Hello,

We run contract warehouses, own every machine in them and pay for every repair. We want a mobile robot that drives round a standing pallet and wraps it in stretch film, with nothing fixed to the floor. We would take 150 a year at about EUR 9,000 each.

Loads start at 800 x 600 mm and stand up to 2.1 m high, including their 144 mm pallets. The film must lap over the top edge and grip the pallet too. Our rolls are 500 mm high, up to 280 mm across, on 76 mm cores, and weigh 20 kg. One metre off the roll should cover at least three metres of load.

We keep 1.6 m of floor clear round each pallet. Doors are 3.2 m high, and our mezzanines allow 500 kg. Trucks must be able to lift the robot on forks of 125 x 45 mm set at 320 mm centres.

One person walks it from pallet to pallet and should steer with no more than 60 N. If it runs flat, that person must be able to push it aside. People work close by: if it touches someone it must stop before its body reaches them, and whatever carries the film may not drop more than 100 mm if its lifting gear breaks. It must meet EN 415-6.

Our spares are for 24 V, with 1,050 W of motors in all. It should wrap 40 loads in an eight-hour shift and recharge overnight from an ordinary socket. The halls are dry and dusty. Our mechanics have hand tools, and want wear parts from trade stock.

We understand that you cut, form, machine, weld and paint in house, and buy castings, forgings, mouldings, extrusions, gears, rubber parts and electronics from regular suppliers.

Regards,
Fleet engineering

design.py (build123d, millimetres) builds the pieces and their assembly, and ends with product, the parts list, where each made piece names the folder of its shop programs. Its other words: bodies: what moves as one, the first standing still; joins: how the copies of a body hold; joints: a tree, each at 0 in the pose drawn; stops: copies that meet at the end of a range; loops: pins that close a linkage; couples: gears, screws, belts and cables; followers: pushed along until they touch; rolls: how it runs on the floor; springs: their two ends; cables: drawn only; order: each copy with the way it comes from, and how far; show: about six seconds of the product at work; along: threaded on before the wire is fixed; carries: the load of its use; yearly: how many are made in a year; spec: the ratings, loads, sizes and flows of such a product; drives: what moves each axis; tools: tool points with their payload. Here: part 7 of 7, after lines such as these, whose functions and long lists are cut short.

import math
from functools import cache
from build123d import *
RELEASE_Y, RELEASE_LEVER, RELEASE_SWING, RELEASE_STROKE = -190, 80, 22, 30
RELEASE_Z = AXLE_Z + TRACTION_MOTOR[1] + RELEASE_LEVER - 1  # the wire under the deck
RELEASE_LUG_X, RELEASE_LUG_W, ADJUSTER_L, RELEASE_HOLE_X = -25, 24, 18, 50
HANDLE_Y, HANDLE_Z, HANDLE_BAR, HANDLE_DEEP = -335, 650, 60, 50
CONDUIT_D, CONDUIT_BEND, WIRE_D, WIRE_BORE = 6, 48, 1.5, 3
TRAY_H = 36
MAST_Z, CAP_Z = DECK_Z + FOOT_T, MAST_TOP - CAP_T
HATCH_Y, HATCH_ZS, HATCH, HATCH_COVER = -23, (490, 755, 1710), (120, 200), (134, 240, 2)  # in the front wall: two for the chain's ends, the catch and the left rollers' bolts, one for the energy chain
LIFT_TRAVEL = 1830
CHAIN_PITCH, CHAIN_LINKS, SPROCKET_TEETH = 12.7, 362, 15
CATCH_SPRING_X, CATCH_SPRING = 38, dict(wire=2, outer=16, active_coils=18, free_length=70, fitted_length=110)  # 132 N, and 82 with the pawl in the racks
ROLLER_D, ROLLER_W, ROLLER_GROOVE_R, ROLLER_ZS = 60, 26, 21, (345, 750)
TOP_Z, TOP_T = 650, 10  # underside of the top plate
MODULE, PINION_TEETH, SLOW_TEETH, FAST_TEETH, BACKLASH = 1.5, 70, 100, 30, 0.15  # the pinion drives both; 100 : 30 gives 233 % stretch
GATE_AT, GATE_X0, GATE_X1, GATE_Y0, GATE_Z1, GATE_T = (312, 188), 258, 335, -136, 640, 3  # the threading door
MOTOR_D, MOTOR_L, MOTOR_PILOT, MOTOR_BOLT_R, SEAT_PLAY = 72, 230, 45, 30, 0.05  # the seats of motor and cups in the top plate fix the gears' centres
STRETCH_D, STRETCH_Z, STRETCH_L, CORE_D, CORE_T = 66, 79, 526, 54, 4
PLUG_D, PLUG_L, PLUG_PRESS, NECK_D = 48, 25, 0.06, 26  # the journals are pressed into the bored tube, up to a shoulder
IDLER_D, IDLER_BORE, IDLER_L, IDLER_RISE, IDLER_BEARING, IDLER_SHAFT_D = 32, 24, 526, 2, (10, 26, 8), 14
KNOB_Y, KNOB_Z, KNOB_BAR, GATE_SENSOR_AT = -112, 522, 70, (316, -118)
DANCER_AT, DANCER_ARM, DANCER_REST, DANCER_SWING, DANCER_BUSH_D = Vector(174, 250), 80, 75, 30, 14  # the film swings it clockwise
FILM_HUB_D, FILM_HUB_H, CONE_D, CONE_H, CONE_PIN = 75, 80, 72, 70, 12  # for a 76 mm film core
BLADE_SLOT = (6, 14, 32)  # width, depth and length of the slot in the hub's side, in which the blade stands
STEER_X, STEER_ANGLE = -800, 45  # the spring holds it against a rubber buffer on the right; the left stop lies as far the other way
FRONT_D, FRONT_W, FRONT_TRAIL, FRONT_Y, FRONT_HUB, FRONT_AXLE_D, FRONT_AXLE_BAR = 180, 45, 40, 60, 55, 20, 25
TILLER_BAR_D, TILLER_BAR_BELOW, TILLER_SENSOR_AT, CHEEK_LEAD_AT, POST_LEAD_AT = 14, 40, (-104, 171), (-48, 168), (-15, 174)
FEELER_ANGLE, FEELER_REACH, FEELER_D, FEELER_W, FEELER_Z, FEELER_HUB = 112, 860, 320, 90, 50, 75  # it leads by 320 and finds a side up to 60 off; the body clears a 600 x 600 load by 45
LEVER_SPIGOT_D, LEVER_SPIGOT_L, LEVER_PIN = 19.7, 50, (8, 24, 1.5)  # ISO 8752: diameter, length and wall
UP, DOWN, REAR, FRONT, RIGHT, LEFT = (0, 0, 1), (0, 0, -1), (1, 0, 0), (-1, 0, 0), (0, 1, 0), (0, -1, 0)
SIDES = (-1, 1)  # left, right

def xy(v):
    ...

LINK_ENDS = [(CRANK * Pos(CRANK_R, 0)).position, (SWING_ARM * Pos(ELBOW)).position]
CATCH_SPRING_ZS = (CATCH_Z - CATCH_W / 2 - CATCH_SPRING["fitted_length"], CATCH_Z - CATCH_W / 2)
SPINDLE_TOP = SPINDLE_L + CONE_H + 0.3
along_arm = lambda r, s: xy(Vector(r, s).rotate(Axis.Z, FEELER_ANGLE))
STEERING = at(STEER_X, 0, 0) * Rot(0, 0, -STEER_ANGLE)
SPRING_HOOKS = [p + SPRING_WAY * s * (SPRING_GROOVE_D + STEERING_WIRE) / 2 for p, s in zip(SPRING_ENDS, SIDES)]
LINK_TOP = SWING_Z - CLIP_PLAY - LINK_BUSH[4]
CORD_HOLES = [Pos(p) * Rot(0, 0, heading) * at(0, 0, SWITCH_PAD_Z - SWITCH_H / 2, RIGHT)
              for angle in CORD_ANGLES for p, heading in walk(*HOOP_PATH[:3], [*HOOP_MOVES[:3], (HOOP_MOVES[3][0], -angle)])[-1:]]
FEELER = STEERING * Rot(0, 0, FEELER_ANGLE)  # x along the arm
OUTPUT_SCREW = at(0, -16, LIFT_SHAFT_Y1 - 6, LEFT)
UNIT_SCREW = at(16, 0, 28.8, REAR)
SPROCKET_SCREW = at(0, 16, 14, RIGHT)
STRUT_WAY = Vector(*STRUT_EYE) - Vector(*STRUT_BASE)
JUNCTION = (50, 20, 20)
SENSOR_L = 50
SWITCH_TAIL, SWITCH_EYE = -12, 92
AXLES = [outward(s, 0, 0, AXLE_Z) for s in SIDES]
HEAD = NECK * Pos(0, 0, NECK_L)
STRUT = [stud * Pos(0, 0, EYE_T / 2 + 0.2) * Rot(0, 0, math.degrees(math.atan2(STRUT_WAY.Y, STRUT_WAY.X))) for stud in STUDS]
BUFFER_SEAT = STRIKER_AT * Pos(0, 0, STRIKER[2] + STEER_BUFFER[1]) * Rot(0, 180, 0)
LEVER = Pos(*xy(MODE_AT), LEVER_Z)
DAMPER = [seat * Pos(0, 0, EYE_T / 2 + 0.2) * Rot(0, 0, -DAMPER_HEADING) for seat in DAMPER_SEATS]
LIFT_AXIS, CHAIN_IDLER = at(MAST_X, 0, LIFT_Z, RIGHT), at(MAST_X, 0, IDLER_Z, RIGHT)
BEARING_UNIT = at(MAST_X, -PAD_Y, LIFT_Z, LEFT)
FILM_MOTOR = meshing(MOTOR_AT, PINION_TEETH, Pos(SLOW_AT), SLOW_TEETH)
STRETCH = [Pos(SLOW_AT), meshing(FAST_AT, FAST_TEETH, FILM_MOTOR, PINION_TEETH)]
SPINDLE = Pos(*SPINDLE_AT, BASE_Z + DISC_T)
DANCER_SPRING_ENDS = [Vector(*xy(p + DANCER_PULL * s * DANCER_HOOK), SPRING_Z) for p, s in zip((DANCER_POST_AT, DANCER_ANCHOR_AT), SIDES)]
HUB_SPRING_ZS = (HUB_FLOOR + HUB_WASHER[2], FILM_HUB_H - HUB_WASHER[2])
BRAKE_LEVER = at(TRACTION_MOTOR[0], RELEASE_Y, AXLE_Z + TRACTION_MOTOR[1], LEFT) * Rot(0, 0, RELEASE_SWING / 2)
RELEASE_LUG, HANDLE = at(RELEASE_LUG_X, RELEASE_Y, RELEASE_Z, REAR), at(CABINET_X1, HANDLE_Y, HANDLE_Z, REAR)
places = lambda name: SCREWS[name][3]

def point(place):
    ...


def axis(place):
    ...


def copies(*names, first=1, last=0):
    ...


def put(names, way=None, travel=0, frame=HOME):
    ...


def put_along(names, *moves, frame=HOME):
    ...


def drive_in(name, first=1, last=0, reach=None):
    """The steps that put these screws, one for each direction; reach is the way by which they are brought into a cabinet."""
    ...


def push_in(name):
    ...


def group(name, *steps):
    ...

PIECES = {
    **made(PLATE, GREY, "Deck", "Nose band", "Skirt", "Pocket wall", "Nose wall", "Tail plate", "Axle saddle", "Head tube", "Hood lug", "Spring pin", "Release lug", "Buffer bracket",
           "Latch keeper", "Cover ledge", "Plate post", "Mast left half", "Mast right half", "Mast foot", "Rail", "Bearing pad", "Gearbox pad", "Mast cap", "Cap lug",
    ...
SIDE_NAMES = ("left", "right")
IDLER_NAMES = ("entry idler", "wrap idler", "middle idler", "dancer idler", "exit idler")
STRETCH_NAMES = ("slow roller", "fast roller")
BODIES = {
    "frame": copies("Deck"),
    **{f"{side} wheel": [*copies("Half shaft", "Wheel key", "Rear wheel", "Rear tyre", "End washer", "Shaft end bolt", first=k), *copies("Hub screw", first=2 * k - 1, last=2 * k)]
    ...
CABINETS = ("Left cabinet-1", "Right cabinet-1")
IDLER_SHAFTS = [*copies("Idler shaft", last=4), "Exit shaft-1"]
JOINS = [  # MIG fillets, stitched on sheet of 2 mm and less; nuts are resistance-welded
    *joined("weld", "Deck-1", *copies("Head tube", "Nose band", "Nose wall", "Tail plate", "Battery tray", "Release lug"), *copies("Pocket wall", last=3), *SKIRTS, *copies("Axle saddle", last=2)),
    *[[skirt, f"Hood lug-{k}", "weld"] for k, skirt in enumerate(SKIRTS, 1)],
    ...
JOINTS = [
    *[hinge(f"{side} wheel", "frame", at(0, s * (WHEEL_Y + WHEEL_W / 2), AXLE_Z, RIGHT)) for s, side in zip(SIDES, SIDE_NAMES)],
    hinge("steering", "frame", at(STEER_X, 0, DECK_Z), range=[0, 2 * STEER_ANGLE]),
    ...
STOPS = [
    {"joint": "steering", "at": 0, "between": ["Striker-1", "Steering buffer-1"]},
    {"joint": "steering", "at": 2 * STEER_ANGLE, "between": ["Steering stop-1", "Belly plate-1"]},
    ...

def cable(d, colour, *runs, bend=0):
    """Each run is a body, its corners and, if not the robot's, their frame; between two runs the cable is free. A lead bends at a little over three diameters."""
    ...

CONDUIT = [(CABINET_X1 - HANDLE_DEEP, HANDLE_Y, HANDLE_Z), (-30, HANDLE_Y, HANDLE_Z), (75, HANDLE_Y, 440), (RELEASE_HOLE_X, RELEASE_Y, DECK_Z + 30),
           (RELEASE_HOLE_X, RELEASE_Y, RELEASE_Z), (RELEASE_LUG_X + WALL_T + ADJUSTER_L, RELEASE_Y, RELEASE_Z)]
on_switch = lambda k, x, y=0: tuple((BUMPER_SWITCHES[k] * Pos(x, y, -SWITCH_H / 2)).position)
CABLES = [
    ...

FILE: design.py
    cable(3.5, "grey", ("steering", [on_switch(0, SWITCH_TAIL, 4), on_switch(0, SWITCH_TAIL - 25, 4), (*along_arm(220, -40), 130), (CHEEK_LEAD_AT[0] - 1.5, 135, 136), (CHEEK_LEAD_AT[0] - 1.5, 95, CHEEK_LEAD_AT[1] - 1.5),
                                     (CHEEK_LEAD_AT[0] - 1.5, JUNCTION[0] / 2, CHEEK_LEAD_AT[1] - 1.5)], STEERING)),
    # Brake release: the conduit, and the wire in it
    cable(CONDUIT_D, "black", ("frame", CONDUIT), bend=CONDUIT_BEND),
    {**cable(WIRE_D, "grey", ("brake release", [(0, 0, 5 - HANDLE_DEEP), (0, 0, 3 - HANDLE_DEEP)], HANDLE), ("frame", [*CONDUIT[:-1], (RELEASE_LUG_X - 8, RELEASE_Y, RELEASE_Z)]),
             ("brake lever", [(8, RELEASE_LEVER, 0), (6, RELEASE_LEVER, 0)], BRAKE_LEVER), bend=CONDUIT_BEND), "finish": "steel"},
    # Steel cords, each with a swaged nipple outside the hoop: wherever the hoop is pushed in by 6, one of them moves enough to trip its switch
    *[{**cable(1.5, "grey", ("steering", [on_switch(k, SWITCH_EYE + 6), tuple(hole.position)], STEERING)), "finish": "steel"} for k, hole in enumerate(CORD_HOLES)],
]


def idler_steps(k):
    low, high = (copies("Idler bearing", "Idler bearing ring", first=j) for j in (2 * k - 1, 2 * k))
    return group(IDLER_NAMES[k - 1], put(f"Idler tube-{k}"), put(low, DOWN, 12), put(IDLER_SHAFTS[k - 1], UP, TOP_Z), put(high, UP, 60))


def stretch_steps(k):
    return group(STRETCH_NAMES[k - 1], put(f"Roller tube-{k}"), put(f"Bottom journal-{k}", DOWN, PLUG_L + 5), put(f"Top journal-{k}", UP, PLUG_L + 5),
                 {**put(f"Roller sleeve-{k}"), "in_place": "poured"})


def cabinet_steps(k, s):
    """Shell, wall and fittings are welded up."""
    return [put(CABINETS[k - 1]), put(f"Cabinet wall-{k}", (0, -s, 0), 10), put(f"Cover ledge-{k}", (0, -s, 0), 10), put(f"Latch keeper-{k}", (0, s, 0), 30),
            put(copies("Hinge pin", first=2 * k - 1, last=2 * k), REAR, 10)]


def door_steps(k, s):
    out, inward = (0, s, 0), (0, -s, 0)
    return [group(f"door {k}", put(f"Cabinet door-{k}"), put(copies("Hinge socket", first=2 * k - 1, last=2 * k), inward, 10),
                  put(copies("Latch housing", "Latch barrel", first=k), out, 30), put(f"Latch nut-{k}", inward, 30), put(f"Latch tongue-{k}", inward, 10)),
            put_along(f"@door {k}", (0, 0, 40), (0, 60 * s, 0)), put(copies("Hinge clip", first=2 * k - 1, last=2 * k), REAR, 12)]


def rear_wheel_steps(k, s):
    return [put(f"Wheel key-{k}", REAR, 20, AXLES[k - 1]), put(copies("Rear wheel", "Rear tyre", first=k), (0, s, 0), 90), put(f"End washer-{k}", (0, s, 0), 20),
            *drive_in("Shaft end bolt", k, k), *drive_in("Hub screw", 2 * k - 1, 2 * k)]


def front_wheel_steps(k, s):
    return [put(copies("Front wheel", "Front tyre", "Front wheel bearings", first=k), (0, s, 0), 60, STEERING), put(f"Axle washer-{k}", (0, s, 0), 10, STEERING), *drive_in("Axle end bolt", k, k)]


ORDER = [
    # Chassis
    put("Deck-1"), put("Head tube-1", UP, 90), put([*copies("Pocket wall", last=3), "Nose wall-1", "Tail plate-1", "Release lug-1", *copies("Axle saddle", last=2)], DOWN, 20),
    group("belly", put("Belly plate-1"), put(copies("Swing pivot", "Damper post"), DOWN, 10), put(copies("Steering stop", first=2, last=3), UP, 20)),
    put("Nose band-1", FRONT, 20), put("@belly", DOWN, 20), put("Skirt-1", LEFT, 20), put("Right skirt-1", RIGHT, 20), put(copies("Mode lug", last=2), RIGHT, 10), put("Buffer bracket-1", DOWN, 10),
    put([*copies("Hood lug", last=2), "Battery tray-1"], UP, 20),
    put(["Steering sensor-1", "Proximity sensor-2"], UP, 90), put(["Sensor nut-1", "Sensor nut-7"], UP, 90),
    *map(push_in, ("Deck grommet", "Sensor lead grommet", "Mode sensor grommet", "Left riser grommet", "Release grommet")),
    put("Steering buffer-1", UP, 30, BUFFER_SEAT), put("Buffer nut-1", DOWN, 20, BUFFER_SEAT),
    # Mode lever and swing arm
    group("swing arm", put("Swing arm-1"), put(["Swing hub-1", "Spring pin-2", "Link pin-2", "Strut stud-3"], DOWN, 12), put("Mode bush-3", DOWN, 15), put("Mode bush-4", UP, 15)),
    put("@swing arm", DOWN, 50), put("Swing washer-1", DOWN, 10), put("Swing circlip-1", DOWN, 10),
    group("mode crank", put("Mode crank-1"), put("Mode shaft-1", UP, 20), put("Link pin-1", DOWN, 12)),
    put("Mode bush-1", DOWN, 15), put("Mode bush-2", UP, 15), {**put("@mode crank", DOWN, 140), "turn": {"at": point(LEVER), "axis": list(DOWN), "angle": 120}},
    put("Mode lever-1", UP, LEVER_SPIGOT_L + 5), put("Lever pin-1", RIGHT, 30), put("Lever plug-1", UP, 20),
    group("mode link", put("Mode link-1"), put(copies("Link bush", last=2), UP, 10)), put("@mode link", DOWN, 15), put(copies("Link circlip", last=2), DOWN, 10),
    put(copies("Damper", "Damper rod"), DOWN, 20), put(copies("Strut circlip", first=3, last=4), DOWN, 8),
    # Steering
    group("fork", put("Fork plate-1"), put(["Steering shaft-1", "Steering stop-1"], UP, 20), put("Spring pin-1", DOWN, 12), put(copies("Left cheek", "Right cheek"), DOWN, 10),
          put(["Front axle-1", "Tiller stop-1", "Strut stud-1"], RIGHT, 180, STEERING), put("Fork tail-1", REAR, 60, STEERING),
          put("Terminal block-1", DOWN, 140), *drive_in("Terminal block screw", 1, 2), put("Proximity sensor-1", RIGHT, 12, STEERING), put("Sensor nut-2", RIGHT, SENSOR_L, STEERING),
          group("guard", put("Guard plate-1"), put("Guard wall-1", DOWN, 10), put("Guard lip-1", DOWN, 30)),
          put("@guard", REAR, 100, STEERING), *drive_in("Guard screw"), push_in("Cheek grommet")),
    put(copies("Taper cup", "Taper cone"), DOWN, 35), put("Steering seal-1", DOWN, 15), put(copies("Head bearing", "Head bearing ring"), UP, 15), put("@fork", DOWN, 170),
    put("Steering washer-1", UP, 32), put("Steering nut-1", UP, 30),
    put("Steering spring-1", DOWN, 160),
    *front_wheel_steps(1, -1), *front_wheel_steps(2, 1),
    # Traction
    put("Cable adjuster-1", REAR, 15), put([*copies("Transaxle", "Traction motor", "Traction brake", "Brake lever"), *copies("Half shaft", last=2)], DOWN, 200), *drive_in("Axle bolt"),
    *rear_wheel_steps(1, -1), *rear_wheel_steps(2, 1),
    # Mast and lift
    group("left half", put("Mast left half-1"), put(copies("Rail", "Catch rack"), RIGHT, 130), put("Bearing pad-1", LEFT, 10), put(copies("Mast weld nut", last=4), RIGHT, 130)),
    group("right half", put("Mast right half-1"), put(copies("Rail", "Catch rack", first=2), LEFT, 130), put("Gearbox pad-1", RIGHT, 10)),
    group("trolley", put("Trolley plate-1"), put(copies("Chain anchor", "Energy chain arm"), FRONT, 10), put(["Trolley web-1", *copies("Catch cheek", last=2)], REAR, 10), put("Trolley flange-1", REAR, 10),
          group("catch", put("Catch lever-1"), put("Catch pawl-1", LEFT, 40)), put("@catch", REAR, 160),
          put("Catch pivot-1", LEFT, 40), put("Catch nut-1", RIGHT, 20), put("Catch spring-1", LEFT, 20), push_in("Trolley grommet"),
          put("Energy chain end-2", RIGHT, 10), *drive_in("Energy chain screw", 3, 4), put("Nut bar-1", REAR, 10), put(copies("Roller spacer", last=4), FRONT, 10),
          *[step for k in (1, 2, 3, 4) for step in [
              group(f"roller {k}", put(f"Trolley roller-{k}"), put(copies("Roller bearing", "Roller bearing ring", first=k), FRONT, 25), put(f"Roller circlip-{k}", FRONT, 8)),
              put(f"@roller {k}", FRONT, 10)]], *drive_in("Left roller bolt"), *drive_in("Right roller bolt")),
    group("lift shaft", put("Lift shaft-1"), put(copies("Lift key", last=2), REAR, 10), put("Sprocket-1", LEFT, 200), put("Set screw-1", UP, 20, LIFT_AXIS * SPROCKET_SCREW)),
    group("switch strip", put("Switch strip-1"), put("Strip lug-1", UP, 10), put(copies("Limit switch", last=2), RIGHT, 10), *drive_in("Limit screw")),
    group("mast cap", put("Mast cap-1"), put(copies("Cap lug", last=2), DOWN, 10), put("Buffer-2", DOWN, 15),
          group("idler fork", put("Idler bridge-1"), put("Idler cheek-1", LEFT, 10), put("Idler cheek-2", RIGHT, 10),
                put(copies("Chain idler", "Chain idler ring"), DOWN, 60), *drive_in("Idler bolt"), put("Idler nut-1", RIGHT, 25)),
          *drive_in("Tension screw"), put(copies("Tension nut", last=2), DOWN, 50), put("@idler fork", DOWN, 20),
          put(copies("Beacon base", "Beacon lens", "Beacon top"), UP, 15)),
    group("mast", put("@left half"), put("@right half", RIGHT, 20), put("Mast foot-1", DOWN, 20), put("Buffer-1", UP, CAP_Z),
          put("Cable saddle-1", UP, 80), put_along("Energy chain end-1", (0, -110, 0), (0, 0, 80), (-70, 0, 0)), put_along("Cable saddle-2", (0, 0, 80), (-40, 0, 0)),
          *drive_in("Saddle screw", 1, 2), *drive_in("Energy chain screw", 1, 2),
          put("@lift shaft", RIGHT, 310), put(copies("Bearing unit", "Bearing unit ring"), LEFT, 45), *drive_in("Unit bolt"), put("Set screw-2", UP, 30, BEARING_UNIT * UNIT_SCREW),
          put(copies("Lift gearbox", "Lift output"), RIGHT, 135), *drive_in("Gearbox bolt"), put("Set screw-3", UP, 30, LIFT_AXIS * OUTPUT_SCREW), put(copies("Lift motor", "Lift brake", "Lift encoder"), FRONT, 20),
          put("@trolley", UP, CAP_Z), put("@switch strip", UP, CAP_Z), *drive_in("Strip screw"), put("@mast cap", UP, 40), *drive_in("Cap screw"), *drive_in("Strip lug screw"),
          {**put("Chain-1"), "in_place": "wound"}, put(copies("Hatch cover", last=len(HATCH_ZS)), FRONT, 10), *drive_in("Hatch screw"), put("Slot lip-1", LEFT, 120), put("Slot lip-2", RIGHT, 120),
          put("Sounder-1", LEFT, 35), put("Sounder frame-1", LEFT, 10), *drive_in("Sounder screw"), push_in("Mast grommet")),
    put("@mast", UP, 30), *drive_in("Mast bolt"),
    # Cabinets, control gear and batteries
    group("control gear", put("Control plate-1"), put(copies("DIN rail", "Traction drive", "Contactor", "Fuse block") + copies("Small drive", last=2), LEFT, 10),
          *drive_in("Rail screw"), *drive_in("Gear screw"), put(copies("Standoff", last=4), LEFT, 10), put("Relay board-1", LEFT, 10), *drive_in("Board screw"),
          put(copies("Terminal row", "Stabiliser", "Safety relay", "PLC"), LEFT, 15)),
    group("left cabinet", *cabinet_steps(1, -1), put(copies("Plate post", last=4), LEFT, 220), push_in("Cabinet grommet")),
    group("right cabinet", *cabinet_steps(2, 1)),
    put("@left cabinet", LEFT, 100), put("@right cabinet", RIGHT, 150), *drive_in("Cabinet screw", 1, 4, (0, -250, 0)), *drive_in("Cabinet screw", 5, 8, (0, 250, 0)),
    put("@control gear", LEFT, 220), *drive_in("Control plate screw"), put("Battery switch knob-1", REAR, 20), put_along("Battery switch-1", (-16, 0, 0), (0, -200, 0)),
    put(copies("Release housing", "Release handle"), REAR, HANDLE_DEEP + 5), put_along("Release nut-1", (-HANDLE_DEEP, 0, 0), (0, -60, 0)),

    put("Charger-1", RIGHT, 130), *drive_in("Charger screw"), put("Mains inlet-1", REAR, 30), *drive_in("Inlet screw"), put_along(copies("Inlet nut", last=2), (-30, 0, 0), (0, 90, 0)),
    put(copies("Earth lugs", last=2), RIGHT, 60), *drive_in("Earth screw", 1, 1, (0, 60, 0)), *drive_in("Earth screw", 2, 2), put_along("Earth nut-1", (-10, 0, 0), (0, 60, 0)),
    *door_steps(1, -1), *door_steps(2, 1),
    put(copies("Tray foam", last=2), UP, TRAY_H), put("Battery-1", UP, 100), put("Battery-2", UP, 400), put("Main fuse-1", UP, 20),
    *[step for k in (1, 2) for step in [group(f"strap {k}", put(f"Battery strap-{k}"), put(f"Strap foam-{k}", DOWN, 250)), put(f"@strap {k}", UP, 250)]], *drive_in("Strap screw"),
    put_along("Centre cover-1", (-5, 0, 0), (0, 0, 345), (-300, 0, 0)), *drive_in("Cover screw"),
    group("hood", put("Hood wall-1"), put("Hood roof-1", UP, 20), put(copies("Trough side", last=2), REAR, 300),
          *[step for k, s in enumerate(SIDES, 1) for step in [put(f"Hood pull-{k}", (0, s, 0), 20), put(copies("Pull screw", first=2 * k - 1, last=2 * k), (0, s, 0), 15)]]),
    put("@hood", UP, 400), *drive_in("Hood screw"),
    # Control box
    group("control box", put("Control box-1"), put_along(copies("Box weld nut", last=6), (0, 10, 0), (0, 0, 500)), put("Box end-1", DOWN, 10), put("Box end-2", UP, 10)),
    put("@control box", LEFT, 20), *drive_in("Box screw"), push_in("Box grommet"), put("Terminal block-2", LEFT, 110), *drive_in("Terminal block screw", 3, 4),
    group("panel", put("Panel face-1"), put(copies("Touchscreen", "Screen glass"), LEFT, 45), put("Screen clamp-1", RIGHT, 40), put("Battery gauge-1", LEFT, 45), put("Gauge ring-1", RIGHT, 45),
          *[put([f"Button bezel-{k}", f"{colour} button-1"], LEFT, 20) for k, colour in enumerate(("Yellow", "Blue", "Green", "Red"), 1)],
          put(copies("Selector bezel", "Selector knob"), LEFT, 20), put(copies("Stop bezel", "Emergency stop"), LEFT, 20),
          put([*copies("Button contacts", last=4), *copies("Selector contacts", "Stop contacts")], RIGHT, 20)),
    put("@panel", LEFT, 60), *drive_in("Panel screw"),
    group("keys", put("Keys-1"), {**put("Key ring-1"), "in_place": "threaded"}), put_along("@keys", (0, 0, 25), (0, -40, 0)),
    # Film carriage
    group("carriage frame", put("Carriage back-1"), put("Carriage base-1", DOWN, 10), put(copies("Top block", last=3), UP, 15), put("Buffer lug-1", FRONT, 5), put("Dancer buffer-1", REAR, 15),
          put(copies("Cable saddle", first=3, last=5), REAR, 30), *drive_in("Saddle screw", 3, 5),
          put(copies("Trip switch", "Trip plunger", last=2), UP, 30), put(copies("Sensor nut", first=5, last=6), DOWN, 20), put_along(copies("Trip hanger", last=4), (0, 0, 40), (200, 0, 0))),
    put("@carriage frame", REAR, 20), *drive_in("Carriage bolt"),
    *[group(f"cup {k}", put(f"Bearing cup-{k}"), put(copies("Stretch bearing", "Stretch bearing ring", first=k), UP if k < 3 else DOWN, 15)) for k in (1, 2, 3, 4)],
    put("@cup 1", UP, 15), put("@cup 2", UP, 15), *drive_in("Cup screw", 1, 6),
    stretch_steps(1), stretch_steps(2), put("@slow roller", UP, 20), put("@fast roller", UP, 20),
    put(copies("Hinge rod", last=2), UP, 20), *drive_in("Rod screw", 1, 2), put(copies("Hinge spacer", last=2), UP, TOP_Z),
    *[idler_steps(k) for k in (1, 2, 3, 4, 5)],
    group("dancer", put("Pivot tube-2"), put("Dancer arm-1", DOWN, 10), put("Dancer arm-2", UP, 10), put("Dancer bush-1", DOWN, 10), put("Dancer bush-2", UP, 10),
          put("@dancer idler", RIGHT, 40), *drive_in("Idler screw", 7, 8), put("Spring post-1", DOWN, 10)),
    put("@dancer", UP, TOP_Z),
    group("threading door", put("Threading door-1"), put("Door arm-1", DOWN, 20), put("Door arm-2", UP, 20), put("Pivot tube-1", FRONT, 80), put(copies("Knob housing", "Door knob"), REAR, 40), put("Latch nut-3", FRONT, 40), put("Knob tongue-1", FRONT, 10),
          put_along("Door actuator-1", (0, 0, -10), (-200, 0, 0)), *[put(f"@{name}", FRONT, 200) for name in IDLER_NAMES[:3]], *drive_in("Idler screw", 1, 6), *drive_in("Door screw")),
    {**put("@threading door", UP, TOP_Z), "turn": {"at": [*GATE_AT, KNOB_Z], "axis": list(UP), "angle": 90}}, put(copies("Hinge spacer", first=3, last=4), UP, 25),
    put("@exit idler", UP, 20), *drive_in("Exit shaft screw", 1, 1),
    group("top plate", put("Top plate-1"), put("@cup 3", DOWN, 15), put("@cup 4", DOWN, 15), *drive_in("Cup screw", 7, 12),
          put([*copies("Stop pin", last=2), "Door keeper-1"], DOWN, 25), put([*copies("Stop pin nut", last=2), "Keeper nut-1"], UP, 12), put("Spring anchor-1", DOWN, 10),
          put(copies("Door safety sensor", "Dancer sensor"), UP, 30), put(copies("Sensor nut", first=3, last=4), UP, 30),
          put(copies("Film motor", "Film motor shaft"), DOWN, 50), *drive_in("Motor screw"), put("Carriage terminals-1", UP, 10), *drive_in("Terminal block screw", 5, 6), push_in("Motor lead grommet")),
    put("@top plate", UP, MOTOR_L + 50), *drive_in("Top plate screw"), *drive_in("Rod screw", 3, 4), *drive_in("Exit shaft screw", 2, 2), put("Dancer spring-1", DOWN, 30),
    *[put(f"Gear key-{k}", REAR, 10, p) for k, p in enumerate((*STRETCH, FILM_MOTOR), 1)], put(copies("Slow gear", "Fast gear"), UP, 30), put("Pinion-1", UP, 30),
    put([*copies("Gear washer", last=2), "Gear washer-4"], UP, 10), *drive_in("Gear end screw", 1, 2), *drive_in("Gear end screw", 4, 4),
    put("Gear guard-1", UP, 50), *drive_in("Gear guard screw"),
    group("gear casing", put("Gear casing-1"), put("Photocell-1", RIGHT, 45), put("Photocell nut-1", LEFT, 45), put("Gland-1", FRONT, 12), put("Gland nut-1", REAR, 12)),
    put("@gear casing", UP, 110), *drive_in("Casing screw"),
    put("Spindle disc-1", UP, 10), put("Spindle-1", UP, 10), *drive_in("Spindle bolt"),
    group("film hub", put("Film hub-1"), put("Core blade-1", UP, BLADE_SLOT[2]), *drive_in("Blade screw")),
    *[put(name, UP, SPINDLE_TOP + 10) for name in ("@film hub", "Hub washer-1", "Hub spring-1", "Hub washer-2", "Hub circlip-1")],
    put("Film cone-1", UP, CONE_H + 10), put("Gear washer-3", UP, 10), *drive_in("Gear end screw", 3, 3),
    put("Trip plate-1", DOWN, 12), put(copies("Hanger nut", last=4), DOWN, 10),
    # Tiller, bumper and feeler
    group("tiller head", put("Tiller head-1"),
          put_along("Head weld nut-1", (2, 0, 0), (0, 0, -20), frame=HEAD), put_along("Head weld nut-2", (-2, 0, 0), (0, 0, -20), frame=HEAD),
          put(copies("Tiller button", last=2), UP, 30, HEAD), put(copies("Tiller button nut", last=2), DOWN, 30, HEAD)),
    group("tiller", put("Tiller post-1"), put("Tiller foot-1", FRONT, 60, STEERING), put("Strut stud-2", RIGHT, 30, STEERING), put("Tiller neck-1", UP, 30),
          *[put([f"Tiller loop-{k}"], (0, s, 0), 20, STEERING) for k, s in enumerate(SIDES, 1)], *[put([f"Pivot bush-{k}"], (0, s, 0), 20, STEERING) for k, s in enumerate(SIDES, 1)],
          put("@tiller head", UP, 30, HEAD), *drive_in("Head screw"), push_in("Tiller grommet")),
    put("@tiller", FRONT, 80, STEERING), put("Pivot pin-1", LEFT, 120, STEERING), put("Pivot shim-1", RIGHT, 10, STEERING), put("Pivot circlip-1", RIGHT, 10, STEERING),
    put_along(copies("Gas spring", "Gas spring rod"), (0, -18, 0), (STRUT_WAY.X * 0.55, 0, STRUT_WAY.Y * 0.55), (0, 0, -130), frame=STEERING), put(copies("Strut circlip", last=2), LEFT, 8, STEERING),
    group("feeler arm", put("Arm root-1"), put("Arm flange-1", UP, 10), put(copies("Hoop bracket", "Switch pad"), DOWN, 10), put("Striker-1", LEFT, 10, FEELER), put("Arm riser-1", REAR, 30, FEELER), put("Arm end-1", REAR, 30, FEELER),
          put("Feeler boss-1", REAR, 10, FEELER), put(copies("Bumper switch", last=2), DOWN, 100), *drive_in("Switch screw")),
    put("@feeler arm", REAR, 120, FEELER), *drive_in("Arm bolt"),
    put("Bumper hoop-1", DOWN, 150), *drive_in("Hoop screw"), *[put(copies("Hoop nut", first=k + 1, last=k + 4), DOWN, 12, places("Hoop screw")[k]) for k in (0, 4)],
    put("Feeler stem-1", DOWN, 100), put("End washer-3", UP, 10), *drive_in("Shaft end bolt", 3, 3), put("Feeler knob-1", LEFT, 20, FEELER),
    put(copies("Feeler rim", "Feeler tyre", "Feeler bearings"), DOWN, 100), put("Axle washer-3", DOWN, 15), *drive_in("Axle end bolt", 3, 3),
]


def wrapping(run, height):
    """The joints after a run along the load: the fast roller pays out as much film as the robot travels."""
    turns = lambda length, d: round(math.degrees(2 * length / d))
    drawn = run * FAST_TEETH / SLOW_TEETH  # off the roll
    return {"roll": run, "lift": height, "film drive": -turns(run * FAST_TEETH / PINION_TEETH, STRETCH_D), "film hub": turns(drawn, 250), "film cone": turns(drawn, 250),
            "feeler wheel": -turns(run, FEELER_D), **{f"{side} front wheel": -turns(run, FRONT_D) for side in SIDE_NAMES},
            **{name: turns(length, IDLER_D) for name, length in zip(IDLER_NAMES, (-drawn, -drawn, -run, -run, run))},
            **{f"trolley roller {k}": s * -turns(height, 2 * ROLLER_GROOVE_R) for k, s in enumerate(SIDES * 2, 1)}}


product = {
    "name": "Mobile pallet stretch wrapping robot",
    "yearly": 150,
    "pieces": PIECES,
    "bodies": BODIES,
    "joins": JOINS,
    "joints": JOINTS,
    "stops": STOPS,
    "loops": [{"between": ["gas spring rod", "tiller"], "at": point(STRUT[1]), "axis": axis(STRUT[1])},
              {"between": ["mode link", "swing arm"], "at": [*xy(LINK_ENDS[1]), LINK_TOP], "axis": list(UP)},
              {"between": ["damper rod", "swing arm"], "at": point(DAMPER[1]), "axis": list(UP)}],
    "couples": [
        {"follows": "lift shaft", "drive": "lift", "ratio": -360 / (SPROCKET_TEETH * CHAIN_PITCH), "between": ["Sprocket-1", "Chain anchor-1"], "belt": "Chain-1"},
        {"follows": "chain idler", "drive": "lift shaft", "between": ["Chain idler-1", "Sprocket-1"], "belt": "Chain-1"},
        {"follows": "slow roller", "drive": "film drive", "ratio": -PINION_TEETH / SLOW_TEETH, "between": ["Slow gear-1", "Pinion-1"]},
        {"follows": "fast roller", "drive": "film drive", "ratio": -PINION_TEETH / FAST_TEETH, "between": ["Fast gear-1", "Pinion-1"]},
        {"follows": "brake lever", "drive": "brake release", "ratio": RELEASE_SWING / RELEASE_STROKE, "cable": True},
    ],
    "followers": [{"joint": f"trip plunger {k}", "between": [f"Trip plunger-{k}", "Trip plate-1"], "toward": -1} for k in (1, 2)],
    "springs": [
        {"copy": "Steering spring-1", "from": ["steering", list(SPRING_HOOKS[0])], "to": ["swing arm", list(SPRING_HOOKS[1])]},
        {"copy": "Dancer spring-1", "from": ["dancer", list(DANCER_SPRING_ENDS[0])], "to": ["lift", list(DANCER_SPRING_ENDS[1])]},
        {"copy": "Catch spring-1", "from": ["lift", [CATCH_SPRING_X, 0, CATCH_SPRING_ZS[0]]], "to": ["catch", [CATCH_SPRING_X, 0, CATCH_SPRING_ZS[1]]]},
        {"copy": "Hub spring-1", "from": ["film hub", point(SPINDLE * Pos(0, 0, HUB_SPRING_ZS[0]))], "to": ["lift", point(SPINDLE * Pos(0, 0, HUB_SPRING_ZS[1]))]},
    ],
    "rolls": {"along": [-1, 0, 0], "wheels": [[f"{side} wheel", f"Rear tyre-{k}"] for k, side in enumerate(SIDE_NAMES, 1)]},
    "drives": [
        # One motor and one brake serve both wheels through the differential; each is listed with half the torque
        *[{"joint": f"{side} wheel", "by": ["Transaxle-1", f"Half shaft-{k}"], "rated": 18, "peak": 45, "speed": 690, "brake": True} for k, side in enumerate(SIDE_NAMES, 1)],
        {"joint": "lift", "by": ["Lift gearbox-1", "Lift output-1"], "rated": 1000, "peak": 1800, "speed": 83, "brake": True},
        # Stretching with 220 N while 40 N run out to the load takes 10 N m; at full speed the fast roller pays out 97 m/min
        {"joint": "film drive", "by": ["Film motor-1", "Film motor shaft-1"], "rated": 12.6, "peak": 23, "speed": 1200},
    ],
    "tools": [{"on": "Film hub-1", "at": point(SPINDLE * Pos(0, 0, 274)), "payload_kg": 20}],
    "cables": CABLES,
    "order": ORDER,
    "show": [
        {"move": {"steering": STEER_ANGLE, "dancer": DANCER_SWING / 2}, "seconds": 0.8},
        {"move": wrapping(1500, LIFT_TRAVEL), "seconds": 3, "steady": True},
        {"move": wrapping(3000, 0), "seconds": 3, "steady": True},
    ],
    "carries": [{"on": ["Film hub-1"], "newtons": 200}],
    "spec": {"grams": 400000, "volts": 24, "watts": 1050},
}
